**Background**

Builders of small robot arms need a joint gearbox that bolts between their own servo motor and the next arm link. The product is a strain wave gearbox with a ratio of 50:1, sold without a motor. Its output carries the link with no other support.

**Goals**

- 3,000 units a year, at a factory cost of at most €130.
- 16 Nm rated output from a motor that gives 0.46 Nm at 2,000 rpm; 34 Nm in repeated peaks; 70 Nm in an emergency stop without breakage.
- The output takes 1,130 N along its axis, 757 N across it and a tilting moment of 64 Nm.
- Backlash of at most 1 arc minute.
- 5,000 hours at the rated point.

**Constraints**

- Arm link: 63 H7 bore and six M4 screws on a 71 mm circle. Everything on the output side must pass through this bore.
- Motor plate: flat, with a 48 H7 recess 2.5 mm deep, pockets over the link's screw heads, and six M4 screws on the same 71 mm circle, midway between the others. Behind its face there is room 40 mm across and 10 mm deep.
- Motor shaft: 8 mm with a 3 x 3 key. The motor's bearings accept 150 N along the shaft.
- Driven link: six M5 screws on a 27 mm circle and a 10 mm centring spigot up to 8 mm long.
- At most 50 mm long, including whatever sits on the motor shaft, and at most 0.8 kg.
- Works in any attitude, among dust and oil mist, without losing grease.
- We are a precision drive maker with machining, gear cutting, grinding, heat treatment and assembly. Foundries, forges, press shops, moulders, sintering firms, platers and the bearing and fastener trade are within reach.

---

**64 Nm through a 63 mm bore**

The tilting moment and the arm link's bore set the layout. Everything forward of the flange has to fit inside 63 mm: the flexible gear, the output bearing and the screws that hold them together.

A hat-shaped flexible gear, with its diaphragm turned outward, would leave a hollow centre. The motor shaft fills the centre anyway. The gear's wall is 42.3 mm across, and a diaphragm needs about 7.5 mm of free width. That makes 57 mm, and a ring of M3 heads takes it to 68. So I use a cup, with its diaphragm turned inward to a boss.

For the output bearing, two angular contact bearings of 35 x 47 x 7 would be 14 mm wide. One row of crossed rollers takes about 4 mm, so the pair would stretch a 45 mm unit to about 55, past the limit of 50. A catalogue crossed roller bearing with its own screw holes is about 70 mm across at this roller circle. I therefore grind the races into my own pieces. The output hub is the inner race, and the outer race is split into a rear and a front ring so that the rollers can be laid in.

There are 44 rollers of 3 x 2.8 mm on a 42.5 mm circle, alternating at right angles. The equivalent static load is 757 + 2 x 64,000/42.5 + 0.44 x 1,130 = 4.3 kN. I estimate the static rating at 7.8 kN, a factor of 1.8, still to be tested.

Ten M3 x 20 screws on a 56 mm circle hold both rings to the housing. The rollers lie 8.9 mm beyond that joint, so the worst one sees 4 x (64,000 + 757 x 8.9)/(10 x 56) + 1,130/10 = 620 N. Tightened to 2 Nm it has about 2/(0.2 x 0.003) = 3.3 kN of preload. Five M3 x 10 screws keep the bearing closed before it meets the housing.

**A cup that bends 4,000 times a minute**

With 100 teeth on the cup and 102 in the fixed housing, the ratio is 100/2 = 50, with the output turning against the input. An oval cam inside a thin ball bearing pushes the rim out by 0.3 mm on the long axis and lets it in by as much on the short one. The teeth then engage 0.34 mm deep on the long axis and clear each other by 0.26 mm on the short one.

At 2,000 rpm the rim bends 4,000 times a minute, or 1.2 billion times in 5,000 hours, so every bending stress has to lie below the endurance limit. The rim is 0.425 mm thick under the teeth. Its bending stress is 210,000 x 0.21 x 3 x 0.3/21.1² = 89 MPa, before the notch effect of the tooth roots. Behind the teeth the wall drops to 0.28 mm. The diaphragm is 0.22 mm, thickening toward the boss. At 70 Nm its highest shear is near a radius of 17 mm: 70,000/(2π x 17² x 0.227) = 170 MPa.

The cup is 26.5 mm long. Its wall tilts as it bends, so the mouth moves about 0.35 mm where the balls push 0.3. The teeth are crowned by 0.03 mm at the mouth, and sunk likewise toward the inner end, so that the load does not sit on their ends.

I turn the cup from blanks of 34CrNiMo6 that are already hardened and tempered to 1,400 MPa, because a 0.28 mm wall would not stay round through a later quench. It is bored first, then turned outside on a plug that backs up the wall. Both faces of the diaphragm are polished, since turning marks weaken a hard steel most. 42CrMo4 at the usual 1,000 MPa would be cheaper and easier on the hob, but in repeated peaks I estimate its diaphragm at 0.9 of the fatigue limit. That is a factor of only 1.1 where about 1.5 is usual.

Cost decides the tooth form. A special double-arc hob would suit this gear, but a standard module 0.4 hob, set far out, cuts usable stub teeth 0.6 mm high. The housing's broach has to be made for this gear whatever its shape, so the matching form goes there: convex flanks of 1.2 mm radius.

One arc minute at the teeth is only 0.006 mm, which hobbing and broaching will not hold unaided. Cups and housings are measured over pins, graded and paired.

**One housing, one axis**

An aluminium body with a steel gear ring would be lighter. The housing has about 42 cm³ of metal, so in ductile iron it weighs 42 x 7.1 = 0.30 kg, and the mass limit allows that. With the gear broached straight into the casting I save a piece, a fit and one source of offset. The bore beyond the teeth is 46 mm against tooth roots of 44.6, so the broach runs right through.

Offset matters because it bends the diaphragm once per output turn. I estimate 25 MPa for each 0.01 mm. Two 48.5 mm pilots, housing to rear ring and rear ring to front ring, keep the axes together. Each ring's race is ground in one holding with its pilots. The housing's spigot is held within 0.015 mm and the rear ring's within 0.01. Another 0.005 mm on each would let the cup's boss sit about 0.05 mm off centre instead of 0.045.

The rings and hub are 100Cr6. The rear ring and hub are hardened only at their running surfaces, since both carry threads. The front ring has none and is hardened through.

**Getting the torque out of the cup**

Six M5 screws on a 17.5 mm circle clamp the boss between a plate and the hub. Their 8.5 mm heads clear each other by 0.25 mm. At 10 Nm each gives about 10 kN, so friction holds 60,000 x 0.10 x 8.75 = 52.5 Nm at the poor end. That covers 34 Nm but not 70. Three 2.5 mm hardened pins take the remaining 17.5 Nm, at 630 N each if they share it evenly.

From the housing, 70 Nm goes into the arm link as 70/0.0355 = 2.0 kN at the flange screws. Six M4 at 3 Nm hold about 6 x 3.75 x 0.10 = 2.25 kN. With 1,130 N pushing on the output, away from the link's face, that falls to 2.14 kN, only 8% over, so the class and torque of these screws must be settled before release.

**The input and the grease**

The cam is stainless steel 420 with a rigid hub, keyed and locked by two M3 set screws. A floating coupling would forgive a motor that sits off centre, but it adds pieces and cost, and the 48 mm recess already centres the motor plate. I estimate the gear's thrust along the shaft at 130 N in an emergency stop. It draws the flexible bearing away from the cam's shoulder, so that bearing is pressed on with retaining compound.

The flexible bearing, rollers, screws, pins and seals are bought. A 38 x 47 x 4 lip seal runs on the hub. O-rings close the two ring joints, the motor face and the hub's bore, and the cap screws have sealing patches. There are no cables inside; those of the arm pass outside the barrel.

**Assembly and service**

The dowel goes into the rear ring and the pins into the hub. The hub and rollers follow, then the front ring, five screws and the seal. The cup and clamp plate are screwed on from the open rear, where there is room for a key. This group is lowered into the housing. The round cup's tips stand 0.04 mm beyond the housing's, so its rim is squeezed slightly as it enters. Ten screws close the unit.

The user fixes the wave generator on the motor shaft and turns it into the cup. Four M4 holes in the cam take a puller.

**Check against the brief**

- Ratio 50:1: met.
- 16 Nm from 0.46 Nm: needs 16/(50 x 0.46) = 70% efficiency; to be tested.
- 34 Nm repeated: the clamped joint holds it. With every pilot at its limit, about 0.045 mm off centre, I estimate the diaphragm at no more than 0.9 x 1,000/1,400 = 0.64 of its fatigue limit, taking that limit to grow with the steel's strength. The 12 MPa that the closer pilots save is not counted. If the diaphragm tears, the arm falls, so it needs the usual factor of about 1.5. 1/0.64 = 1.56 is only 4% above that and rests on an estimate, so the factor isn't shown. The diaphragm's stresses have to be worked out in detail before any unit is sold; also to be tested.
- 70 Nm: no breakage expected; to be tested. The cup may slip on the hub by up to about 19 arc minutes before the pins bear, so the arm must be zeroed again.
- 1,130 N, 757 N and 64 Nm: factor 1.8 on an estimated rating; to be tested.
- Backlash and 5,000 hours: to be tested. Backlash is measured on every unit.
- Length: met, 45.1 mm. Mass: met, 0.68 kg.
- Link bore: met, with a 62 mm barrel in front of a 63 h7 pilot.
- Motor side: met. The cam reaches 8.1 mm behind the face and is 34 mm across. The thrust of 130 N against 150 is an estimate to be tested.
- Driven link: met. The bore is free for 9.3 mm.
- Grease and dust: every joint of the housing and output has a seal; to be tested. The input side is open until the motor plate is on, and nothing seals the input shaft itself, so the motor needs its own shaft seal. Whether it has one is still to be asked of the buyer; if not, the motor plate must carry a seal.
- Cost: not costed, so €130 isn't shown; it needs machining times and suppliers' prices at 3,000 a year. The standard hob, the gear in the casting, the rigid cam hub and the bought flexible bearing serve it. The cup's hard steel, its polishing and the close pilots add to it.

The rigid cam hub leaves one point open: a motor that runs out loads the flexible bearing directly. I have yet to work out how much run-out the bearing can take, and to ask the buyer how much the motor has. If it is too much, the cam needs a floating coupling.

design.py (build123d, millimetres) builds the pieces and their assembly, and ends with product, the parts list, where each made piece names the folder of its shop programs. Its other words: bodies: what moves as one, the first standing still; joins: how the copies of a body hold; joints: a tree, each at 0 in the pose drawn; flexible: thin and springy; couples: gears, screws, belts and cables; order: each copy with the way it comes from, and how far; show: about six seconds of the product at work; stands: false if it is held, hung or bolted down; mounted: what a wall, door or bench holds; beside: lies by the product; hosted: borne by the machine named in part_of; bends: pressed aside as the other moves; part_of: the larger machine; yearly: how many are made in a year; spec: the ratings, loads, sizes and flows of such a product; tolerances: datums, sizes and fits that matter, by piece.

FILE: design.py
"""Cup-type strain wave gear unit, size 17, 50:1, with a crossed roller output bearing."""

from math import acos, atan2, cos, degrees, hypot, pi, radians, sin, sqrt, tan

from build123d import *


# Heights (_Z) run along the gear's axis, from the rear face of the flange toward the output.
EDGE = 0.3  # lead-in chamfer
FINE_EDGE = 0.2
BIG_EDGE = 0.5
CORNER = 0.4  # radius at the foot of a shoulder
FIT, PLATE_FIT = 0.01, 0.02  # play of a pilot, and of the clamp plate's spigot, taken off the shaft
GROUND_RUN_OUT, TURNED_RUN_OUT = 0.01, 0.02  # between the pilots and the race of one piece
PRESS = 0.02  # interference of dowel and pins, and of the flexible bearing, whose own play allows no more
LEAD_SLOPE = tan(radians(20))  # of the cones that lead the lip seal and the wave generator in
REAM_STOCK = 0.2
DRILL_POINT = 140
PITCH = {3: 0.5, 4: 0.7, 5: 0.8}
CLEARANCE = {3: 3.4, 4: 4.5, 5: 5.3}
CAP_HEAD = {3: (5.5, 2.5), 5: (8.5, 4)}  # ISO 4762: head diameter, key

# Gear set. The cup's teeth come from a standard hob, not one for double arcs; the wave and the ring's arcs are matched to them
HOB_MODULE, PRESSURE_ANGLE = 0.4, 20
HOB_ADDENDUM, HOB_TIP_ROUND = 1.25 * HOB_MODULE, 0.2 * HOB_MODULE
CUP_TEETH = 100
RING_TEETH = CUP_TEETH + 2
RATIO = CUP_TEETH / (CUP_TEETH - RING_TEETH)  # -50, with the housing fixed
# Over the balls, the rim moves out by WAVE on the long axis, and in on the short one. A tooth then slides out along the ring's flank
# from 4 to 47 degrees off the long axis, so that 26 of the 100 teeth share the load
WAVE = 0.3
TOOTH_HEIGHT = 0.6
# The edges of the cup's teeth are rounded to 0.05 in the tumbler, and are drawn sharp
RING_TIP_D, RING_FOOT_D, RING_ROOT_D = 43.7, 44.4, 44.6
GAP_AT_TIP, GAP_AT_FOOT, RING_FLANK_R = 0.69, 0.26, 1.2  # a convex arc from tip to foot, then a round root
# Backlash is set by pairing cups and housings, graded by their size over pins. One pair is drawn

# Housing
FLANGE_D, FLANGE_T = 79, 8
FLANGE_CIRCLE, FLANGE_HOLES = 71, 6  # size 17 mounting face: 6 x 4.5 and 6 x M4 on 71
FLANGE_SCREW = 4
FLANGE_CLOCK = -1.5  # first plain hole, from the first ring screw
FLANGE_SINK, FLANGE_TAP_SINK = 5.3, 4.4
PILOT_D, PILOT_Z = 63, 12  # size 17 mounting pilot, 63 h7
BARREL_D, HOUSING_Z = 62, 20
MOTOR_SPIGOT_D, MOTOR_SPIGOT_H = 48, 2  # for the 48 H7 recess of a motor plate
RING_SPIGOT_D, RING_SPIGOT_H = 48.5, 2.5
HOUSING_BORE = 46  # clears the flexing cup
RING_TEETH_Z = 5
REAR_O_RING = (56, 1.5)
REAR_GROOVE_D, REAR_GROOVE_W, REAR_GROOVE_DEPTH = 56.4, 2, 1.15  # the O-ring is stretched in, and so stays there
HOUSING_TAP_DEPTH, HOUSING_DRILL_DEPTH, RING_SCREW_SINK = 9, 10.5, 3.6

# Output bearing
SEAM_Z, SCREW_FACE_Z, COLLAR_Z, OUTPUT_Z = 27, 32, 36, 37
COLLAR_D = 50
RACE_SPIGOT_H, RACE_GAP = 1.8, 0.2  # the rear ring's spigot centres the front ring, and stops this far short of the recess's floor
RACE_Z = SEAM_Z + RACE_SPIGOT_H + RACE_GAP / 2
ROLLER_CIRCLE, ROLLERS = 42.5, 44
ROLLER_D, ROLLER_L = 3, 2.8  # the preload is set by the grade of the rollers
RACE_HALF = ROLLER_D / sqrt(2)  # from a roller's centre to the apex of a V
RACE_END_R = ROLLER_CIRCLE / 2 + RACE_HALF - RACE_GAP / 2  # where the outer flanks end, at the gap between the rings
RING_BORE, HUB_RACE_D = ROLLER_CIRCLE + 0.5, ROLLER_CIRCLE - 0.5
RACE_MOUTH = RACE_HALF - (RING_BORE - ROLLER_CIRCLE) / 2  # half the width of a V where it opens
RELIEF_W = 0.8  # grinding relief at the root of the hub's V
RELIEF_R = ROLLER_CIRCLE / 2 - RACE_HALF
RECESS_DEPTH = RING_SPIGOT_H + 0.2
JOINT_O_RING = (RING_SPIGOT_D, 1)
JOINT_GROOVE_W, JOINT_GROOVE_DEPTH = 1.3, 0.75
SCREW_CIRCLE, SCREW_GROUPS, SCREW_STEP = 56, 5, 18
RING_SCREW, RING_SCREW_L, HOUSING_SCREW_L = 3, 10, 20  # lengths
RING_SCREW_ANGLES = [360 / SCREW_GROUPS * k for k in range(SCREW_GROUPS)]
HOUSING_SCREW_ANGLES = [a + side * SCREW_STEP for a in RING_SCREW_ANGLES for side in (-1, 1)]
DOWEL_D, DOWEL_L, DOWEL_ANGLE = 3, 14, 2 * SCREW_STEP  # pressed through the rear ring; it clocks the front ring and the housing
DOWEL_DEPTH = 4  # in the housing
DOWEL_HOLE, DOWEL_SINK = 3.1, 3.7
HOUSING_POCKET, FRONT_RING_POCKET = DOWEL_DEPTH + 1, 3.2  # for the dowel's ends

# Output hub
HUB_Z, HUB_SHOULDER_Z = 25, 31.2
HUB_D, HUB_BORE = 38, 10  # size 17 output face: 10 H7, 6 x M5 on 27
LOAD_CIRCLE, HUB_HOLES, HUB_SCREW = 27, 6, 5
CUP_CIRCLE = 17.5
CUP_HOLE_CLOCK = 180 / HUB_HOLES
LOAD_TAP_DEPTH, LOAD_DRILL_DEPTH = 8, 9.5
PIN_D, PIN_L, PIN_CIRCLE, PINS = 2.5, 8, 18.5, 3  # between the cup screws; they clock cup and clamp plate, and share the torque
PIN_DEPTH, PIN_DRILL_DEPTH, PIN_SINK = 3.5, 4.1, 3.1
FACE_GROOVE_D, FACE_GROOVE_W, FACE_GROOVE_DEPTH = 35, 1.5, 0.3
SEAL_D, SEAL_W, SEAL_Z = 47, 4, 31.5  # shaft seal 38 x 47 x 4
SEAL_BAND, SEAL_POCKETS, SEAL_CLOCK = (21.2, 22.4), 12, -15
SEAL_HEEL_R, SEAL_WEB, SEAL_BAND_DEPTH = 20.4, 1.2, 0.15
SEAL_POCKET = (1, 1.6, 0.7)
SEAL_SPRING_D, SEAL_SPRING_R, SEAL_LIP_Z, SEAL_SQUEEZE = 1, 20.3, 1, 0.1

# Flexible bearing of size 17, round as sold and oval on its cam
FLEX_BORE, FLEX_D = 30.3, 41.72
FLEX_INNER_W, FLEX_OUTER_W = 6.68, 6.16  # catalogue widths
BALL_D, BALLS, BALL_CIRCLE = 4, 23, 36
BALL_GROOVE_R, BALL_GROOVE_DEPTH = 2.06, 0.3
CAGE_GAP, CAGE_W, CAGE_POCKET = 0.15, 4.1, 4.15  # width and pockets

# Flexspline and clamp plate
CUP_Z, CUP_TEETH_W = -1.5, 7.5
CUP_BORE = FLEX_D + 0.01  # a sliding fit on the flexible bearing
CUP_RIM, CUP_WALL = 0.43, 0.28
DIAPHRAGM, DIAPHRAGM_ROOT = 0.22, 0.4  # it thickens toward the boss, where bending and torque are greatest
DIAPHRAGM_THIN_D, DIAPHRAGM_BLEND = 34, 20
WAVE_DEPTH = 0.3  # the bearing's outer ring lies this far inside the cup's mouth
BALL_PLANE = WAVE_DEPTH + FLEX_OUTER_W / 2  # from the mouth
# The wall tilts as it flexes, so the teeth are crowned: level over CROWN_LAND at the balls, and sunk by CROWN at the mouth and as far behind
CROWN, CROWN_LAND = 0.03, 2
CROWN_RUN = BALL_PLANE - CROWN_LAND / 2
CUP_ROOT_R = FLEX_D / 2 + CUP_RIM
CUP_TIP_R = CUP_ROOT_R + TOOTH_HEIGHT
CUP_CORNER, BOSS_FILLET, TOOTH_RUN_OUT = 1.5, 1, 1.5
MOUTH_LEAD = 0.2  # with the bearing's own chamfer it spans more than WAVE
BOSS_D, BOSS_T = 27.2, 3
CUP_L = HUB_Z - CUP_Z
FLOOR_Z = HUB_Z - BOSS_T
PLATE_D, PLATE_T, PLATE_ROUND = 27, 2, 0.6
PLATE_SPIGOT_H, PLATE_BORE, PLATE_BORE_DEPTH = 5.7, 6, 4.5
PLATE_DISH_D, PLATE_DISH_DEPTH = 7.5, 0.4  # the floor of the hub's bore lies within a raised rim
CUP_PIN_HOLE, PIN_POSITION = PIN_D + 0.05, 0.03  # cup and hub are reamed apart, and any cup slides onto any hub's pins
PLATE_PIN_HOLE = PIN_D + 0.1
SPIGOT_O_RING = (8, 1)
SPIGOT_GROOVE_D, SPIGOT_GROOVE_W, SPIGOT_GROOVE_Z = 8.4, 1.3, HUB_Z + 0.4  # inside the hub's bore
CUP_SCREW_L = 14

# Cam: its origin is the face beside the hub, its long axis is x
SHOULDER_D, SHOULDER_T = 34, 1.1
CAM_T = SHOULDER_T + FLEX_INNER_W
CAM_HUB_D, CAM_HUB_H = 14, 5.5
SHAFT_D, KEY_W, KEY_TOP = 8, 3, 5.4  # 8 H7, with the keyway of a 3 x 3 key (DIN 6885) on the long axis
PULLER_CIRCLE, PULLER_HOLES, PULLER_SCREW, PULLER_SINK = 22, 4, 4, 4.8
SET_SCREW, SET_SCREW_L, SET_SCREW_Z, SET_SCREW_SINK = 3, 3, 2.8, 3.8
SET_SCREW_SUNK = 0.5  # as delivered, with no shaft to stop them
SET_SCREW_ANGLES = (135, 225)
BALL_Z = -SHOULDER_T - FLEX_INNER_W / 2
CAM_Z = CUP_Z + BALL_PLANE + BALL_Z

TILT, BODY_CLOCK, OUTPUT_CLOCK = 38, 39.5, 1.5
LOOSE_AT, LOOSE_TURN, LOOSE_LEAN, LOOSE_ROLL = (54.2, -4.9, 22.2), 74.5, 68, -57


def polar(radius, angle):
    return radius * cos(radians(angle)), radius * sin(radians(angle))


def outline(corners):
    """Spells out corners (r, z), (r, z, "c", chamfer) or (r, z, "r", radius) as points (r, z, arc radius).
    An arc ends at its point, and its radius is positive where the outline turns left."""
    points = []
    for k, (r, z, *edge) in enumerate(corners):
        if not edge:
            points.append((r, z, 0))
            continue
        here = Vector(r, z)
        back, on = ((Vector(*corners[(k + step) % len(corners)][:2]) - here).normalized() for step in (-1, 1))
        kind, size = edge
        reach = size if kind == "c" else size / tan(acos(back.dot(on)) / 2)
        first, last = here + back * reach, here + on * reach
        points += [(first.X, first.Y, 0), (last.X, last.Y, 0 if kind == "c" else size if on.cross(back).Z > 0 else -size)]
    return points


def half_section(corners):
    """The sketch that a turned piece is revolved from."""
    points = outline(corners)
    with BuildSketch(Plane.XZ) as section:
        with BuildLine():
            for start, end in zip(points[-1:] + points, points):
                if end[2]:
                    RadiusArc(start[:2], end[:2], -end[2])
                else:
                    Line(start[:2], end[:2])
        make_face()
    return section.sketch


def blind_hole(d, depth, finished_d=None, finished_depth=None):
    """A drilled hole that goes down from z = 0, tapped or reamed to finished_d over its upper part."""
    tip = d / 2 / tan(radians(DRILL_POINT / 2))
    mouth = [(finished_d / 2, 0), (finished_d / 2, -finished_depth), (d / 2, -finished_depth)] if finished_d else [(d / 2, 0)]
    with BuildPart() as hole:
        revolve(half_section([(0, 0), *mouth, (d / 2, -depth), (0, -depth - tip)]), Axis.Z)
    return hole.part


def on_circle(diameter, angles, z=0):
    return [(*polar(diameter / 2, a), z) for a in angles]


def spaced(count, first=0):
    return [first + 360 / count * k for k in range(count)]


def countersink(mouth_d):
    """A 90 degree cone that goes down from z = 0."""
    with BuildPart() as cone:
        Cone(0, mouth_d / 2, mouth_d / 2, align=(Align.CENTER, Align.CENTER, Align.MAX))
    return cone.part


def ring_gap_sketch():
    """The gap between two teeth of the internal gear, on the x axis."""
    tips, feet = ([polar(d / 2, side * degrees(gap / d)) for side in (-1, 1)] for d, gap in ((RING_TIP_D, GAP_AT_TIP), (RING_FOOT_D, GAP_AT_FOOT)))
    with BuildSketch() as gap:
        with BuildLine():
            RadiusArc(tips[0], feet[0], RING_FLANK_R)
            ThreePointArc(feet[0], (RING_ROOT_D / 2, 0), feet[1])
            RadiusArc(feet[1], tips[1], RING_FLANK_R)
            Polyline(tips[1], (CUP_ROOT_R, 0), tips[0])
        make_face()
    return gap.sketch


def crown(z):
    """How far the cup's teeth are sunk, at z from the mouth."""
    return CROWN * max(abs(z - BALL_PLANE) - CROWN_LAND / 2, 0) / CROWN_RUN


def cup_gap_sketch(sunk):
    """The gap that the hob rolls out between two of the cup's teeth, on the x axis: a fillet from its round tip, then an involute from its flank."""
    pitch_r, pressure = HOB_MODULE * CUP_TEETH / 2, radians(PRESSURE_ANGLE)
    hob_tip = CUP_ROOT_R - sunk - pitch_r  # heights on the hob's tooth count from the pitch circle
    land = HOB_MODULE * pi / 4 - HOB_ADDENDUM * tan(pressure) - HOB_TIP_ROUND * (1 - sin(pressure)) / cos(pressure)

    def rolled(across, height, normal):
        aside = height / tan(normal)
        return hypot(aside, pitch_r + height), degrees((across + aside) / pitch_r - atan2(aside, pitch_r + height))

    normals = [radians(a) for a in (90, 70, 55, 44, 36, 30, 25, 22, PRESSURE_ANGLE)]
    hob = [(land + HOB_TIP_ROUND * cos(a), hob_tip + HOB_TIP_ROUND * (1 - sin(a)), a) for a in normals]
    across, low, _ = hob[-1]
    high = sin(pressure) * (sqrt((CUP_TIP_R + 0.02) ** 2 - (pitch_r * cos(pressure)) ** 2) - pitch_r * sin(pressure))
    hob += [(across + share * (high - low) * tan(pressure), low + share * (high - low), pressure) for share in (0.3, 0.65, 1)]
    right, left = ([polar(r, side * a) for r, a in (rolled(*spot) for spot in hob)] for side in (-1, 1))
    with BuildSketch() as gap:
        with BuildLine():
            Spline(*right)
            Line(right[-1], left[-1])
            Spline(*left[::-1])
            Line(left[0], right[0])
        make_face()
    return gap.sketch


HOUSING_SECTION = [
    (RING_TIP_D / 2, -MOTOR_SPIGOT_H, "c", EDGE),
    ((MOTOR_SPIGOT_D - FIT) / 2, -MOTOR_SPIGOT_H, "c", EDGE),
    ((MOTOR_SPIGOT_D - FIT) / 2, 0, "r", FINE_EDGE),
    (FLANGE_D / 2, 0, "c", BIG_EDGE),
    (FLANGE_D / 2, FLANGE_T, "c", BIG_EDGE),
    ((PILOT_D - FIT) / 2, FLANGE_T, "r", CORNER),
    ((PILOT_D - FIT) / 2, PILOT_Z - (PILOT_D - BARREL_D) / 2),
    (BARREL_D / 2, PILOT_Z),
    (BARREL_D / 2, HOUSING_Z, "c", EDGE),
    ((RING_SPIGOT_D - FIT) / 2, HOUSING_Z, "r", FINE_EDGE),
    ((RING_SPIGOT_D - FIT) / 2, HOUSING_Z + RING_SPIGOT_H, "c", EDGE),
    (HOUSING_BORE / 2, HOUSING_Z + RING_SPIGOT_H, "c", EDGE),
    (HOUSING_BORE / 2, RING_TEETH_Z + (HOUSING_BORE - RING_TIP_D) / 2),
    (RING_TIP_D / 2, RING_TEETH_Z),
]
PLAIN_HOLE_ANGLES = spaced(FLANGE_HOLES, FLANGE_CLOCK)
TAPPED_HOLE_ANGLES = spaced(FLANGE_HOLES, FLANGE_CLOCK + 180 / FLANGE_HOLES)


def make_housing():
    """Mounting flange, barrel and circular spline in one piece."""
    gap = ring_gap_sketch()
    with BuildPart() as housing:
        revolve(half_section(HOUSING_SECTION), Axis.Z)
        with BuildSketch(Plane.XY.offset(-MOTOR_SPIGOT_H)):
            with PolarLocations(0, RING_TEETH):
                add(gap)
        extrude(amount=MOTOR_SPIGOT_H + HOUSING_Z, mode=Mode.SUBTRACT)
        with BuildSketch():
            Circle(REAR_GROOVE_D / 2 + REAR_GROOVE_W)
            Circle(REAR_GROOVE_D / 2, mode=Mode.SUBTRACT)
        extrude(amount=REAR_GROOVE_DEPTH, mode=Mode.SUBTRACT)
        for d, sink, angles in ((CLEARANCE[FLANGE_SCREW], FLANGE_SINK, PLAIN_HOLE_ANGLES), (FLANGE_SCREW, FLANGE_TAP_SINK, TAPPED_HOLE_ANGLES)):
            with Locations(*on_circle(FLANGE_CIRCLE, angles, FLANGE_T)):
                CounterSinkHole(d / 2, sink / 2, FLANGE_T, 90)
            with Locations(*on_circle(FLANGE_CIRCLE, angles)):
                Cone(sink / 2, 0, sink / 2, align=(Align.CENTER, Align.CENTER, Align.MIN), mode=Mode.SUBTRACT)
        tapped = blind_hole(RING_SCREW - PITCH[RING_SCREW], HOUSING_DRILL_DEPTH, RING_SCREW, HOUSING_TAP_DEPTH)
        with Locations(*on_circle(SCREW_CIRCLE, HOUSING_SCREW_ANGLES, HOUSING_Z)):
            add([tapped, countersink(RING_SCREW_SINK)], mode=Mode.SUBTRACT)
        with Locations(*on_circle(SCREW_CIRCLE, [DOWEL_ANGLE], HOUSING_Z)):
            add([blind_hole(DOWEL_HOLE, HOUSING_POCKET), countersink(DOWEL_SINK)], mode=Mode.SUBTRACT)
    return housing.part


REAR_RING_T = SEAM_Z - HOUSING_Z
REAR_RING_H, REAR_RACE = REAR_RING_T + RACE_SPIGOT_H, RACE_Z - HOUSING_Z
JOINT_GROOVE_R = RING_SPIGOT_D / 2 + JOINT_GROOVE_W
# Each ring goes over the spigot behind it, and holds that joint's O-ring in an open rebate
JOINT_REBATE = [(RING_SPIGOT_D / 2, JOINT_GROOVE_DEPTH, "c", FINE_EDGE), (JOINT_GROOVE_R, JOINT_GROOVE_DEPTH, "r", EDGE)]
REAR_RING_FLANK = [(RACE_END_R, REAR_RING_H), (RING_BORE / 2, REAR_RACE - RACE_MOUTH)]
REAR_RING_SECTION = [
    (JOINT_GROOVE_R, 0),
    (BARREL_D / 2, 0, "c", FINE_EDGE),
    (BARREL_D / 2, REAR_RING_T, "c", FINE_EDGE),
    ((RING_SPIGOT_D - FIT) / 2, REAR_RING_T, "r", FINE_EDGE),
    ((RING_SPIGOT_D - FIT) / 2, REAR_RING_H, "c", EDGE),
    *REAR_RING_FLANK,
    (RING_BORE / 2, RECESS_DEPTH),
    (RING_SPIGOT_D / 2, RECESS_DEPTH, "r", FINE_EDGE),
    *JOINT_REBATE,
]


def make_rear_ring():
    """Rear half of the outer race. It sits on the housing's spigot, and its own spigot carries the front ring."""
    with BuildPart() as ring:
        revolve(half_section(REAR_RING_SECTION), Axis.Z)
        with Locations(*on_circle(SCREW_CIRCLE, HOUSING_SCREW_ANGLES, REAR_RING_T)):
            Hole(CLEARANCE[RING_SCREW] / 2)
        for d, angles in ((RING_SCREW, RING_SCREW_ANGLES), (DOWEL_D - PRESS, [DOWEL_ANGLE])):
            with Locations(*on_circle(SCREW_CIRCLE, angles, REAR_RING_T)):
                CounterSinkHole(d / 2, RING_SCREW_SINK / 2, REAR_RING_T, 90)
    return ring.part


FRONT_RING_T, FRONT_RING_H, SEAL_SEAT = SCREW_FACE_Z - SEAM_Z, COLLAR_Z - SEAM_Z, SEAL_Z - SEAM_Z
FRONT_RECESS = RACE_SPIGOT_H + RACE_GAP
FRONT_RING_FLANK = [(RING_BORE / 2, RACE_Z - SEAM_Z + RACE_MOUTH), (RACE_END_R, FRONT_RECESS)]
FRONT_RING_SECTION = [
    (JOINT_GROOVE_R, 0),
    (BARREL_D / 2, 0, "c", FINE_EDGE),
    (BARREL_D / 2, FRONT_RING_T, "c", BIG_EDGE),
    (COLLAR_D / 2, FRONT_RING_T, "r", FINE_EDGE),
    (COLLAR_D / 2, FRONT_RING_H, "c", FINE_EDGE),
    (SEAL_D / 2 + FINE_EDGE, FRONT_RING_H),
    (SEAL_D / 2, FRONT_RING_H - FINE_EDGE / LEAD_SLOPE),
    (SEAL_D / 2, SEAL_SEAT, "r", CORNER),
    (RING_BORE / 2, SEAL_SEAT),
    *FRONT_RING_FLANK,
    (RING_SPIGOT_D / 2, FRONT_RECESS, "r", CORNER),
    *JOINT_REBATE,
]


def make_front_ring():
    """Front half of the outer race, with the collar that holds the lip seal."""
    with BuildPart() as ring:
        revolve(half_section(FRONT_RING_SECTION), Axis.Z)
        with Locations(*on_circle(SCREW_CIRCLE, RING_SCREW_ANGLES + HOUSING_SCREW_ANGLES, FRONT_RING_T)):
            Hole(CLEARANCE[RING_SCREW] / 2)
        with Locations(Pos(*polar(SCREW_CIRCLE / 2, DOWEL_ANGLE)) * Rot(180, 0, 0)):
            add([blind_hole(DOWEL_HOLE, FRONT_RING_POCKET), countersink(DOWEL_SINK)], mode=Mode.SUBTRACT)
    return ring.part


HUB_L, HUB_RACE, HUB_SHOULDER = OUTPUT_Z - HUB_Z, RACE_Z - HUB_Z, HUB_SHOULDER_Z - HUB_Z
CUP_HOLE_ANGLES, PIN_ANGLES = spaced(HUB_HOLES, CUP_HOLE_CLOCK), spaced(PINS)
HUB_SECTION = [
    (HUB_BORE / 2, 0, "c", EDGE),
    (HUB_RACE_D / 2, 0, "c", EDGE),
    (HUB_RACE_D / 2, HUB_RACE - RACE_MOUTH),
    (RELIEF_R + RELIEF_W / 2, HUB_RACE - RELIEF_W / 2),
    (RELIEF_R, HUB_RACE - RELIEF_W / 2),
    (RELIEF_R, HUB_RACE + RELIEF_W / 2),
    (RELIEF_R + RELIEF_W / 2, HUB_RACE + RELIEF_W / 2),
    (HUB_RACE_D / 2, HUB_RACE + RACE_MOUTH),
    (HUB_RACE_D / 2, HUB_SHOULDER),
    (HUB_D / 2, HUB_SHOULDER, "r", FINE_EDGE),
    (HUB_D / 2, HUB_L - EDGE / LEAD_SLOPE),
    (HUB_D / 2 - EDGE, HUB_L),
    (HUB_BORE / 2, HUB_L, "c", FINE_EDGE),
]


def make_output_hub():
    """Output flange, inner race and seal track in one piece."""
    with BuildPart() as hub:
        revolve(half_section(HUB_SECTION), Axis.Z)
        with BuildSketch(Plane.XY.offset(HUB_L)):
            Circle((FACE_GROOVE_D + FACE_GROOVE_W) / 2)
            Circle((FACE_GROOVE_D - FACE_GROOVE_W) / 2, mode=Mode.SUBTRACT)
        extrude(amount=-FACE_GROOVE_DEPTH, mode=Mode.SUBTRACT)
        tapped = blind_hole(HUB_SCREW - PITCH[HUB_SCREW], LOAD_DRILL_DEPTH, HUB_SCREW, LOAD_TAP_DEPTH)
        with Locations(*on_circle(LOAD_CIRCLE, spaced(HUB_HOLES), HUB_L)):
            add(tapped, mode=Mode.SUBTRACT)
        with Locations(*on_circle(CUP_CIRCLE, CUP_HOLE_ANGLES, HUB_L)):
            Hole(HUB_SCREW / 2)
        reamed = blind_hole(PIN_D - REAM_STOCK, PIN_DRILL_DEPTH, PIN_D - PRESS, PIN_DEPTH)
        with Locations(*[Pos(*at) * Rot(180, 0, 0) for at in on_circle(PIN_CIRCLE, PIN_ANGLES)]):
            add([reamed, countersink(PIN_SINK)], mode=Mode.SUBTRACT)
    return hub.part


CUP_FLOOR = CUP_L - BOSS_T
CUP_SECTION = [
    (CUP_BORE / 2, MOUTH_LEAD / LEAD_SLOPE),
    (CUP_BORE / 2 + MOUTH_LEAD, 0),
    (CUP_TIP_R, 0, "c", EDGE),
    (CUP_TIP_R, CUP_TEETH_W),
    (CUP_BORE / 2 + CUP_WALL, CUP_TEETH_W + TOOTH_RUN_OUT, "r", CUP_CORNER),
    (CUP_BORE / 2 + CUP_WALL, CUP_FLOOR + DIAPHRAGM, "r", CUP_CORNER + DIAPHRAGM),
    (DIAPHRAGM_THIN_D / 2, CUP_FLOOR + DIAPHRAGM, "r", DIAPHRAGM_BLEND),
    (BOSS_D / 2, CUP_FLOOR + DIAPHRAGM_ROOT, "r", BOSS_FILLET),
    (BOSS_D / 2, CUP_L, "c", EDGE),
    (HUB_BORE / 2, CUP_L, "c", FINE_EDGE),
    (HUB_BORE / 2, CUP_FLOOR, "c", EDGE),
    (CUP_BORE / 2, CUP_FLOOR, "r", CUP_CORNER),
]


def make_flexspline():
    """The toothed cup, round as it is made. The wave generator bends its rim out by WAVE, into mesh at two places."""
    heights = (0, CROWN_RUN, CROWN_RUN + CROWN_LAND, CUP_TEETH_W + TOOTH_RUN_OUT)
    sections = [Pos(0, 0, z) * cup_gap_sketch(crown(z)) for z in heights]
    with BuildPart() as gap:
        loft(sections, ruled=True)
    with BuildPart() as cup:
        revolve(half_section(CUP_SECTION), Axis.Z)
        with PolarLocations(0, CUP_TEETH):
            add(gap.part, mode=Mode.SUBTRACT)
        with Locations(*on_circle(CUP_CIRCLE, CUP_HOLE_ANGLES, CUP_L)):
            Hole(CLEARANCE[HUB_SCREW] / 2)
        with Locations(*on_circle(PIN_CIRCLE, PIN_ANGLES, CUP_L)):
            CounterSinkHole(CUP_PIN_HOLE / 2, PIN_SINK / 2, BOSS_T, 90)
    return cup.part


PLATE_Z = FLOOR_Z - PLATE_T
PLATE_GROOVE = SPIGOT_GROOVE_Z - PLATE_Z
PLATE_SECTION = [
    (0, 0),
    (PLATE_D / 2, 0, "c", FINE_EDGE),
    (PLATE_D / 2, PLATE_T, "r", PLATE_ROUND),
    ((HUB_BORE - PLATE_FIT) / 2, PLATE_T, "r", FINE_EDGE),
    ((HUB_BORE - PLATE_FIT) / 2, PLATE_T + PLATE_SPIGOT_H, "c", EDGE),
    (0, PLATE_T + PLATE_SPIGOT_H),
]


def make_clamp_plate():
    """Spreads the load of the cup screws. Its spigot centres the cup on the hub and, with an O-ring, shuts the hub's bore."""
    with BuildPart() as plate:
        revolve(half_section(PLATE_SECTION), Axis.Z)
        with BuildSketch(Plane.XY.offset(PLATE_GROOVE)):
            Circle(HUB_BORE / 2)
            Circle(SPIGOT_GROOVE_D / 2, mode=Mode.SUBTRACT)
        extrude(amount=SPIGOT_GROOVE_W, mode=Mode.SUBTRACT)
        with Locations((0, 0, PLATE_T + PLATE_SPIGOT_H)):
            Hole(PLATE_DISH_D / 2, PLATE_DISH_DEPTH)
        add(blind_hole(PLATE_BORE, PLATE_BORE_DEPTH), rotation=(180, 0, 0), mode=Mode.SUBTRACT)
        with Locations(*on_circle(CUP_CIRCLE, CUP_HOLE_ANGLES, PLATE_T)):
            Hole(CLEARANCE[HUB_SCREW] / 2)
        with Locations(*on_circle(PIN_CIRCLE, PIN_ANGLES, PLATE_T)):
            Hole(PLATE_PIN_HOLE / 2)
    return plate.part


PULLER_ANGLES = spaced(PULLER_HOLES)
CAM_LONG_R, CAM_SHORT_R = (FLEX_BORE + PRESS) / 2 + WAVE, (FLEX_BORE + PRESS) / 2 - WAVE
CAM_HUB_SIDE = [
    (SHOULDER_D / 2, -SHOULDER_T),
    (SHOULDER_D / 2, 0, "c", EDGE),
    (CAM_HUB_D / 2, 0, "r", CORNER),
    (CAM_HUB_D / 2, CAM_HUB_H, "c", EDGE),
]


def make_cam():
    """Oval cam with its bearing shoulder and a rigid hub for the motor shaft."""
    with BuildPart() as cam:
        with BuildSketch(Plane.XY.offset(-CAM_T)):
            Ellipse(CAM_LONG_R, CAM_SHORT_R)
        extrude(amount=FLEX_INNER_W)
        chamfer(cam.edges().group_by(Axis.Z)[0], EDGE)
        revolve(half_section([(0, -SHOULDER_T), *CAM_HUB_SIDE, (0, CAM_HUB_H)]), Axis.Z)
        with Locations((0, 0, CAM_HUB_H)):
            CounterSinkHole(SHAFT_D / 2, SHAFT_D / 2 + EDGE, counter_sink_angle=90)
        with BuildSketch(Plane.XY.offset(-CAM_T)):
            Rectangle(KEY_TOP, KEY_W, align=(Align.MIN, Align.CENTER))
        extrude(amount=CAM_T + CAM_HUB_H, mode=Mode.SUBTRACT)
        with Locations(*on_circle(PULLER_CIRCLE, PULLER_ANGLES)):
            CounterSinkHole(PULLER_SCREW / 2, PULLER_SINK / 2, CAM_T, 90)
        with Locations(*[Rot(0, 0, a) * Pos(CAM_HUB_D / 2, 0, SET_SCREW_Z) * Rot(0, 90, 0) for a in SET_SCREW_ANGLES]):
            CounterSinkHole(SET_SCREW / 2, SET_SCREW_SINK / 2, CAM_HUB_D / 2, 90)
    return cam.part


# Bought parts


def flexible_ring(seat_r, land_r, width):
    """A ring of the flexible bearing as the cam bends it; z = 0 is the plane of the balls."""
    toward_balls = 1 if land_r > seat_r else -1
    groove_r = BALL_CIRCLE / 2 + toward_balls * (BALL_GROOVE_R - BALL_D / 2)
    with BuildPart() as ring:
        with BuildLine() as oval:
            EllipticalCenterArc((0, 0), seat_r + WAVE, seat_r - WAVE, arc_size=360)
        with BuildSketch(Plane.XZ.shift_origin((WAVE, 0, 0))) as section:
            with Locations(((seat_r + land_r) / 2, 0)):
                Rectangle(abs(land_r - seat_r), width)
            chamfer(section.vertices().group_by(Axis.X)[0 if toward_balls > 0 else -1], EDGE)
            with Locations((groove_r, 0)):
                Circle(BALL_GROOVE_R, mode=Mode.SUBTRACT)
        sweep(path=oval.line, is_frenet=True)
    return ring.part


INNER_LAND_R = (BALL_CIRCLE - BALL_D) / 2 + BALL_GROOVE_DEPTH
OUTER_LAND_R = (BALL_CIRCLE + BALL_D) / 2 - BALL_GROOVE_DEPTH
BALL_PLACES = [Pos((BALL_CIRCLE / 2 + WAVE) * cos(radians(a)), (BALL_CIRCLE / 2 - WAVE) * sin(radians(a))) * Rot(0, 0, a) for a in spaced(BALLS)]


def make_wave_inner_ring():
    return flexible_ring(FLEX_BORE / 2, INNER_LAND_R, FLEX_INNER_W)


def make_wave_outer_ring():
    return flexible_ring(FLEX_D / 2, OUTER_LAND_R, FLEX_OUTER_W)


def make_wave_ball():
    with BuildPart() as ball:
        Sphere(BALL_D / 2)
    return ball.part


def make_wave_cage():
    """Nylon snap cage, closed toward the hub; its fingers reach past the middle of the balls."""
    with BuildPart() as cage:
        with BuildSketch(Plane.XY.offset(FLEX_OUTER_W / 2)):
            Ellipse(OUTER_LAND_R - CAGE_GAP + WAVE, OUTER_LAND_R - CAGE_GAP - WAVE)
            Ellipse(INNER_LAND_R + CAGE_GAP + WAVE, INNER_LAND_R + CAGE_GAP - WAVE, mode=Mode.SUBTRACT)
        extrude(amount=-CAGE_W)
        with Locations(*BALL_PLACES):
            Cylinder(CAGE_POCKET / 2, BALL_D + 1, rotation=(0, 90, 0), mode=Mode.SUBTRACT)
    return cage.part


def make_roller():
    with BuildPart() as roller:
        Cylinder(ROLLER_D / 2, ROLLER_L)
        chamfer(roller.edges().filter_by(GeomType.CIRCLE), FINE_EDGE)
    return roller.part


def make_lip_seal():
    """Shaft seal with a sprung lip and a dust lip; its back has a shallow band with pockets."""
    shaft, seat, (band_in, band_out) = HUB_D / 2 - SEAL_SQUEEZE, SEAL_D / 2 + SEAL_SQUEEZE, SEAL_BAND
    heel, web, band = SEAL_HEEL_R, SEAL_W - SEAL_WEB, SEAL_W - SEAL_BAND_DEPTH
    with BuildPart() as seal:
        revolve(half_section([
            (band_out, 0), (seat, 0, "c", CORNER), (seat, SEAL_W, "c", CORNER),
            (band_out, SEAL_W), (band_out, band), (band_in, band), (band_in, SEAL_W),
            (heel, SEAL_W), (heel - 0.2, web + 0.3), (shaft, web + 0.4), (shaft, web + 0.1),
            (shaft + 0.6, web - 0.5), (shaft, SEAL_LIP_Z + 0.1), (shaft, SEAL_LIP_Z - 0.1), (shaft + 0.5, 0.2),
            (SEAL_SPRING_R, 0.2), (SEAL_SPRING_R, web - 0.4), (band_in, web), (band_out, web),
        ]), Axis.Z)
        with Locations((0, 0, SEAL_LIP_Z)):
            Torus(SEAL_SPRING_R, SEAL_SPRING_D / 2, mode=Mode.SUBTRACT)
        with BuildSketch(Plane.XY.offset(SEAL_W)):
            with PolarLocations((band_in + band_out) / 2, SEAL_POCKETS):
                Rectangle(*SEAL_POCKET[:2])
        extrude(amount=-SEAL_POCKET[2], mode=Mode.SUBTRACT)
    return seal.part


def make_garter_spring():
    with BuildPart() as spring:
        Torus(SEAL_SPRING_R, SEAL_SPRING_D / 2)
    return spring.part


def make_o_ring(bore, cord):
    with BuildPart() as ring:
        Torus((bore + cord) / 2, cord / 2)
    return ring.part


def make_cap_screw(d, length):
    """Headed and rolled: the socket has a chamfered mouth and a conical floor, and the tip is dished."""
    head, key = CAP_HEAD[d]
    tip = [(0, 0.1 * d - length), (0.3 * d, -length), (d / 2, -length, "c", 0.12 * d)]
    with BuildPart() as screw:
        revolve(half_section([*tip, (d / 2, 0), (head / 2, 0, "c", 0.04 * d), (head / 2, d, "r", 0.13 * d), (0, d)]), Axis.Z)
        with BuildSketch(Plane.XY.offset(d)):
            RegularPolygon(key / 2, 6, major_radius=False)
        extrude(amount=-0.55 * d, mode=Mode.SUBTRACT)
        with Locations((0, 0, d)):
            add([countersink(1.25 * key), blind_hole(0.98 * key, 0.55 * d)], mode=Mode.SUBTRACT)
    return screw.part


def make_set_screw():
    with BuildPart() as screw:
        revolve(half_section([(0, -SET_SCREW_L), (SET_SCREW / 2, -SET_SCREW_L, "c", EDGE), (SET_SCREW / 2, 0, "c", FINE_EDGE), (0, 0)]), Axis.Z)
        with BuildSketch():
            RegularPolygon(SET_SCREW / 4, 6, major_radius=False)
        extrude(amount=-SET_SCREW_L / 2, mode=Mode.SUBTRACT)
    return screw.part


def make_dowel(d, length):
    with BuildPart() as dowel:
        Cylinder(d / 2, length, align=(Align.CENTER, Align.CENTER, Align.MIN))
        chamfer(dowel.edges().filter_by(GeomType.CIRCLE), EDGE)
    return dowel.part

# Places
GEAR = Pos(0, 0, FLANGE_D / 2 * cos(radians(TILT)) - BIG_EDGE * sin(radians(TILT))) * Rot(90 - TILT, 0, 0)
BODY = GEAR * Rot(0, 0, BODY_CLOCK)
OUTPUT = GEAR * Rot(0, 0, OUTPUT_CLOCK)
MESH_CLOCK = (RING_TEETH * BODY_CLOCK - CUP_TEETH * OUTPUT_CLOCK - 180) / 2 % 180  # here, and opposite, the cup's teeth face the ring's gaps
FITTED = GEAR * Rot(0, 0, MESH_CLOCK) * Pos(0, 0, CAM_Z) * Rot(180, 0, 0)
LOOSE = Pos(*LOOSE_AT) * Rot(0, 0, LOOSE_TURN) * Rot(LOOSE_LEAN, 0, 0) * Rot(0, 0, LOOSE_ROLL)
WAVE_GENERATORS = (FITTED, LOOSE)
ROLLER_ANGLES = spaced(ROLLERS)
SET_SCREW_PLACES = [
    place * Rot(0, 0, a) * Pos(SHAFT_D / 2 + SET_SCREW_L - sunk, 0, SET_SCREW_Z) * Rot(0, 90, 0)
    for place, sunk in ((FITTED, 0), (LOOSE, SET_SCREW_SUNK)) for a in SET_SCREW_ANGLES
]

if __name__ == "__main__":
    housing, rear_ring, front_ring, output_hub = make_housing(), make_rear_ring(), make_front_ring(), make_output_hub()
    flexspline, clamp_plate, cam = make_flexspline(), make_clamp_plate(), make_cam()
    inner_ring, outer_ring, ball, cage = make_wave_inner_ring(), make_wave_outer_ring(), make_wave_ball(), make_wave_cage()
    roller, lip_seal, garter_spring = make_roller(), make_lip_seal(), make_garter_spring()
    dowel, cup_pin = make_dowel(DOWEL_D, DOWEL_L), make_dowel(PIN_D, PIN_L)
    joint_o_ring, rear_o_ring, spigot_o_ring = make_o_ring(*JOINT_O_RING), make_o_ring(*REAR_O_RING), make_o_ring(*SPIGOT_O_RING)
    ring_screw, housing_screw = make_cap_screw(RING_SCREW, RING_SCREW_L), make_cap_screw(RING_SCREW, HOUSING_SCREW_L)
    cup_screw, set_screw = make_cap_screw(HUB_SCREW, CUP_SCREW_L), make_set_screw()
    assembly = Compound(children=[
        BODY * housing,  # Housing-1
        BODY * Pos(0, 0, HOUSING_Z) * rear_ring,  # Rear ring-1
        BODY * Pos(0, 0, SEAM_Z) * front_ring,  # Front ring-1
        *[BODY * Rot(0, 0, a) * Pos(ROLLER_CIRCLE / 2, 0, RACE_Z) * Rot(0, 45 * (-1) ** k, 0) * roller for k, a in enumerate(ROLLER_ANGLES)],  # Roller
        *[BODY * Rot(0, 0, a) * Pos(SCREW_CIRCLE / 2, 0, SCREW_FACE_Z) * ring_screw for a in RING_SCREW_ANGLES],  # Ring screw
        *[BODY * Rot(0, 0, a) * Pos(SCREW_CIRCLE / 2, 0, SCREW_FACE_Z) * housing_screw for a in HOUSING_SCREW_ANGLES],  # Housing screw
        BODY * Pos(*polar(SCREW_CIRCLE / 2, DOWEL_ANGLE), HOUSING_Z - DOWEL_DEPTH) * dowel,  # Dowel-1
        *[BODY * Pos(0, 0, z + JOINT_GROOVE_DEPTH / 2) * joint_o_ring for z in (HOUSING_Z, SEAM_Z)],  # Joint O-ring
        BODY * Pos(0, 0, REAR_GROOVE_DEPTH - REAR_O_RING[1] / 2) * rear_o_ring,  # Rear O-ring-1
        BODY * Pos(0, 0, SEAL_Z) * Rot(0, 0, SEAL_CLOCK) * lip_seal,  # Lip seal-1
        BODY * Pos(0, 0, SEAL_Z + SEAL_LIP_Z) * garter_spring,  # Garter spring-1
        OUTPUT * Pos(0, 0, HUB_Z) * output_hub,  # Output hub-1
        *[OUTPUT * Pos(*at) * cup_pin for at in on_circle(PIN_CIRCLE, PIN_ANGLES, HUB_Z + PIN_DEPTH - PIN_L)],  # Cup pin
        OUTPUT * Pos(0, 0, CUP_Z) * flexspline,  # Flexspline-1
        OUTPUT * Pos(0, 0, PLATE_Z) * clamp_plate,  # Clamp plate-1
        OUTPUT * Pos(0, 0, SPIGOT_GROOVE_Z + SPIGOT_GROOVE_W / 2) * spigot_o_ring,  # Spigot O-ring-1
        *[OUTPUT * Pos(*at) * Rot(180, 0, 0) * cup_screw for at in on_circle(CUP_CIRCLE, CUP_HOLE_ANGLES, PLATE_Z)],  # Cup screw
        *[place * cam for place in WAVE_GENERATORS],  # Cam
        *[place * Pos(0, 0, BALL_Z) * inner_ring for place in WAVE_GENERATORS],  # Wave inner ring
        *[place * Pos(0, 0, BALL_Z) * outer_ring for place in WAVE_GENERATORS],  # Wave outer ring
        *[place * Pos(0, 0, BALL_Z) * cage for place in WAVE_GENERATORS],  # Wave cage
        *[place * Pos(0, 0, BALL_Z) * at * ball for place in WAVE_GENERATORS for at in BALL_PLACES],  # Wave ball
        *[place * set_screw for place in SET_SCREW_PLACES],  # Set screw
    ])


def point(place, x=0, y=0, z=0):
    return [round(v, 4) for v in (place * Pos(x, y, z)).position]


def way(place, x=0, y=0, z=0):
    return [round(v, 6) for v in (place * Pos(x, y, z)).position - place.position]


def copies(name, count, first=1):
    return [f"{name}-{first + k}" for k in range(count)]


def flexible_bearing(n):
    return [f"Wave inner ring-{n}", f"Wave outer ring-{n}", f"Wave cage-{n}", *copies("Wave ball", BALLS, (n - 1) * BALLS + 1)]


def wave_generator(n):
    return [f"Cam-{n}", *flexible_bearing(n), *copies("Set screw", 2, 2 * n - 1)]


def wave_generator_steps(n):
    place = WAVE_GENERATORS[n - 1]
    return {"group": f"wave generator {n}", "steps": [
        {"put": [f"Cam-{n}"]},
        {"put": flexible_bearing(n), "from": way(place, z=-1), "travel": 15},
        *[{"put": [screw], "from": way(place, *polar(1, a)), "travel": 15} for screw, a in zip(copies("Set screw", 2, 2 * n - 1), SET_SCREW_ANGLES)],
    ]}


def pin_pattern(face_z, inward):
    """The three pin holes, placed from the face where cup and hub meet and from the centre bore."""
    z = face_z + inward * BOSS_T / 2
    return {
        "datums": [[BOSS_D / 2 - 1, 0, face_z], [HUB_BORE / 2, 0, z]],
        "features": [{"at": [round(v, 4) for v in at], "position": PIN_POSITION} for at in on_circle(PIN_CIRCLE, PIN_ANGLES, z)],
    }


def spigot(d, z, band):
    """A spigot that is held from its nominal size d down to d - band."""
    return {"at": [(d - FIT) / 2, 0, z], "size": [round(FIT - band, 3), FIT]}


def centred(face_z, inward, pilot, run_out=None, others=()):
    """A piece that seats on its joint face, is clocked by the dowel and centred by one pilot, to which its other pilots run true."""
    dowel_hole = [*(round(v, 4) for v in polar(SCREW_CIRCLE / 2, DOWEL_ANGLE)), face_z + inward * DOWEL_D / 2]
    return {
        "datums": [[BARREL_D / 2 - 1, 0, face_z], pilot["at"], dowel_hole],
        "features": [pilot, *({**other, "position": run_out} for other in others)],
    }


# These pilots keep the cup's boss on the axis of the internal gear. Each ring's race is ground in one holding with its pilots
IT7 = {MOTOR_SPIGOT_D: 0.025, PILOT_D: 0.03}  # ISO 286
TURNED_BAND, GROUND_BAND = 0.015, 0.01
PILOTS = {
    "Housing": centred(HOUSING_Z, -1, spigot(RING_SPIGOT_D, HOUSING_Z + RING_SPIGOT_H / 2, TURNED_BAND), TURNED_RUN_OUT, [
        spigot(MOTOR_SPIGOT_D, -MOTOR_SPIGOT_H / 2, IT7[MOTOR_SPIGOT_D]),
        spigot(PILOT_D, (FLANGE_T + PILOT_Z) / 2, IT7[PILOT_D]),
    ]),
    "Rear ring": centred(0, 1, {"at": [RING_SPIGOT_D / 2, 0, (JOINT_GROOVE_DEPTH + RECESS_DEPTH) / 2], "size": "H5"}, GROUND_RUN_OUT, [
        spigot(RING_SPIGOT_D, REAR_RING_T + RACE_SPIGOT_H / 2, GROUND_BAND),
    ]),
    "Front ring": centred(0, 1, {"at": [RING_SPIGOT_D / 2, 0, (JOINT_GROOVE_DEPTH + FRONT_RECESS) / 2], "size": "H5"}),
}

FRONT, REAR = way(GEAR, z=1), way(GEAR, z=-1)
FLEX_BEARING = "flexible ball bearing for strain wave gear size 17, 30.3 x 41.72 x 6.68"
LIP_SEAL = f"rotary shaft seal {HUB_D} x {SEAL_D} x {SEAL_W}, FKM"
LOCKED = "12.9 with locking and sealing patch"
RADIAL_LOAD, TILTING_MOMENT = 757, 64000  # N and N mm, about the plane of the rollers

product = {
    "name": "Strain wave gear unit 17-50",
    "yearly": 3000,
    "part_of": "robot arm joint with servo motor",
    "stands": False,
    "mounted": ["Housing-1"],
    "beside": wave_generator(2),
    # Cup, teeth and bearings are filled with soft lithium grease, which is not drawn
    "pieces": {
        "Housing": {"folder": "housing", "material": "ductile iron", "finish": "blackened steel"},
        "Rear ring": {"folder": "rear_ring", "material": "bearing steel 100Cr6", "finish": "blackened steel"},
        "Front ring": {"folder": "front_ring", "material": "bearing steel 100Cr6", "finish": "blackened steel"},
        "Output hub": {"folder": "output_hub", "material": "bearing steel 100Cr6", "finish": "blackened steel"},
        # Turned from blanks hardened and tempered to 1,400 MPa; both faces of the diaphragm are polished
        "Flexspline": {"folder": "flexspline", "material": "alloy steel 34CrNiMo6", "finish": "steel", "flexible": True},
        "Clamp plate": {"folder": "clamp_plate", "material": "alloy steel 42CrMo4", "finish": "blackened steel"},
        "Cam": {"folder": "cam", "material": "stainless steel 420", "finish": "#c6c6ce steel"},
        "Wave inner ring": {"bought": FLEX_BEARING, "material": "bearing steel 100Cr6", "finish": "chrome"},
        "Wave outer ring": {"bought": FLEX_BEARING, "material": "bearing steel 100Cr6", "finish": "chrome"},
        "Wave ball": {"bought": FLEX_BEARING, "material": "bearing steel 100Cr6", "finish": "chrome"},
        "Wave cage": {"bought": FLEX_BEARING, "material": "PA6", "finish": "#eef0f8 plastic"},
        "Roller": {"bought": f"cylindrical bearing roller {ROLLER_D} x {ROLLER_L}, G2", "material": "bearing steel 100Cr6", "finish": "chrome"},
        "Lip seal": {"bought": LIP_SEAL, "material": "rubber FKM", "finish": "#9a5138 rubber"},
        "Garter spring": {"bought": LIP_SEAL, "material": "spring steel", "finish": "steel", "grams": 0.4},
        "Joint O-ring": {"bought": "ORING {}x{}".format(*JOINT_O_RING)},
        "Rear O-ring": {"bought": "ORING {}x{}".format(*REAR_O_RING)},
        "Spigot O-ring": {"bought": "ORING {}x{}".format(*SPIGOT_O_RING)},
        # Set screws are tightened to 0.6 N m, ring and housing screws to 2, cup screws to 10.
        # Friction under the cup screws carries the running torque, and the pins the rest of an emergency stop. The patches shut the hub's through holes
        "Ring screw": {"bought": f"ISO4762 M{RING_SCREW}x{RING_SCREW_L} {LOCKED}", "finish": "#76757a steel"},
        "Housing screw": {"bought": f"ISO4762 M{RING_SCREW}x{HOUSING_SCREW_L} {LOCKED}", "finish": "#7c8294 steel"},
        "Cup screw": {"bought": f"ISO4762 M{HUB_SCREW}x{CUP_SCREW_L} {LOCKED}", "finish": "steel"},
        "Set screw": {"bought": f"ISO4026 M{SET_SCREW}x{SET_SCREW_L} 45H with locking patch", "finish": "blackened steel"},
        "Dowel": {"bought": f"ISO2338 {DOWEL_D}x{DOWEL_L}"},
        "Cup pin": {"bought": f"hardened dowel pin {PIN_D} m6 x {PIN_L}, steel, ISO 8734", "material": "bearing steel 100Cr6", "finish": "steel"},
    },
    "tolerances": {**PILOTS, "Output hub": pin_pattern(0, 1), "Flexspline": pin_pattern(CUP_L, -1)},
    "bodies": {
        "frame": ["Housing-1"],
        "output": ["Output hub-1", "Flexspline-1", "Clamp plate-1", "Spigot O-ring-1", *copies("Cup screw", HUB_HOLES), *copies("Cup pin", PINS)],
        "wave generator": wave_generator(1),
    },
    "joins": [
        ["Dowel-1", "Rear ring-1", "press"],
        *[[pin, "Output hub-1", "press"] for pin in copies("Cup pin", PINS)],
        ["Lip seal-1", "Front ring-1", "press"],
        # This O-ring is only stretched into its groove, until the motor plate squeezes it
        ["Rear O-ring-1", "Housing-1", "press"],
        # The inner ring is pressed on with retaining compound, since the gear's thrust draws it away from the shoulder
        ["Wave inner ring-1", "Cam-1", "press"],
        ["Wave inner ring-2", "Cam-2", "press"],
    ],
    # Sold without a motor: it has no drives, cables or boards
    "joints": [
        {"name": "output", "type": "hinge", "on": "frame", "moves": "output", "at": point(GEAR, z=RACE_Z), "axis": FRONT},
        # The motor's shaft carries the wave generator
        {"name": "input", "type": "hinge", "on": "frame", "moves": "wave generator", "at": point(GEAR, z=CAM_Z), "axis": FRONT, "hosted": True},
    ],
    # One turn of the cam carries the two zones of mesh once round the housing's 102 teeth, and sets the cup back by two of its 100.
    # The cam has no teeth: it drives the cup through the flexible bearing, and the cup meshes with the housing
    "couples": [{"follows": "output", "drive": "input", "ratio": 1 / RATIO, "between": ["Flexspline-1", "Cam-1"]}],
    # The cup is drawn unbent, so the oval bearing reaches into its rim by WAVE, the way that it pushes the teeth into mesh
    "bends": [["Flexspline-1", "Wave outer ring-1"]],
    "order": [
        {"group": "output bearing", "steps": [
            {"put": ["Rear ring-1"]},
            {"put": ["Dowel-1"], "from": FRONT, "travel": 15},
            {"put": ["Joint O-ring-2"], "from": FRONT, "travel": 10},
            {"group": "hub", "steps": [{"put": ["Output hub-1"]}, {"put": copies("Cup pin", PINS), "from": REAR, "travel": 10}]},
            {"put": ["@hub"], "from": FRONT, "travel": 20},
            *[{"put": [roller], "from": way(BODY, *polar(sqrt(0.5), a), sqrt(0.5)), "travel": 15} for roller, a in zip(copies("Roller", ROLLERS), ROLLER_ANGLES)],
            {"put": ["Front ring-1"], "from": FRONT, "travel": 20},
            {"put": copies("Ring screw", SCREW_GROUPS), "from": FRONT, "travel": 20},
            {"put": ["Lip seal-1", "Garter spring-1"], "from": FRONT, "travel": 15},
            {"put": ["Flexspline-1"], "from": REAR, "travel": 15},
            {"group": "clamp plate", "steps": [{"put": ["Clamp plate-1"]}, {"put": ["Spigot O-ring-1"], "from": FRONT, "travel": 8}]},
            {"put": ["@clamp plate"], "from": REAR, "travel": 35},
            *[{"put": [f"Cup screw-{n}"], "from": REAR, "travel": 45} for n in (1, 4, 2, 5, 3, 6)],
        ]},
        wave_generator_steps(1),
        wave_generator_steps(2),
        {"put": ["Housing-1"]},
        {"put": ["Joint O-ring-1"], "from": FRONT, "travel": 15},
        {"put": ["@output bearing"], "from": FRONT, "travel": 40},
        {"put": copies("Housing screw", 2 * SCREW_GROUPS), "from": FRONT, "travel": 30},
        {"put": ["Rear O-ring-1"], "from": REAR, "travel": 8},
        # The user fixes the wave generator on the motor's shaft first, and turns it as it goes into the cup
        {"put": ["@wave generator 1"], "from": REAR, "travel": 12},
        {"put": ["@wave generator 2"], "from": way(LOOSE, z=1), "travel": 30},
    ],
    "show": [{"move": {"input": 720}, "seconds": 2}, {"move": {"input": 9720}, "seconds": 4, "steady": True}],
    "spec": {
        "grams": 680,
        "mates": [["Housing-1", f"PCD {FLANGE_CIRCLE}"], ["Output hub-1", f"PCD {LOAD_CIRCLE}"]],
        "work": [{"drive": "input", "by": "motor", "out": "output", "travel": 360 / -RATIO, "newtons": 16000, "rated": 460}],
        "loads": [
            {"joint": "output", "newton_metres": 34},  # repeated peak
            {"joint": "output", "newton_metres": 70},  # emergency stop
            {"on": "Output hub-1", "newtons": 1130, "way": REAR, "at": point(GEAR, z=OUTPUT_Z)},
            {"on": "Output hub-1", "newtons": RADIAL_LOAD, "way": way(GEAR, y=-1), "at": point(GEAR, z=RACE_Z + TILTING_MOMENT / RADIAL_LOAD)},
        ],
    },
}
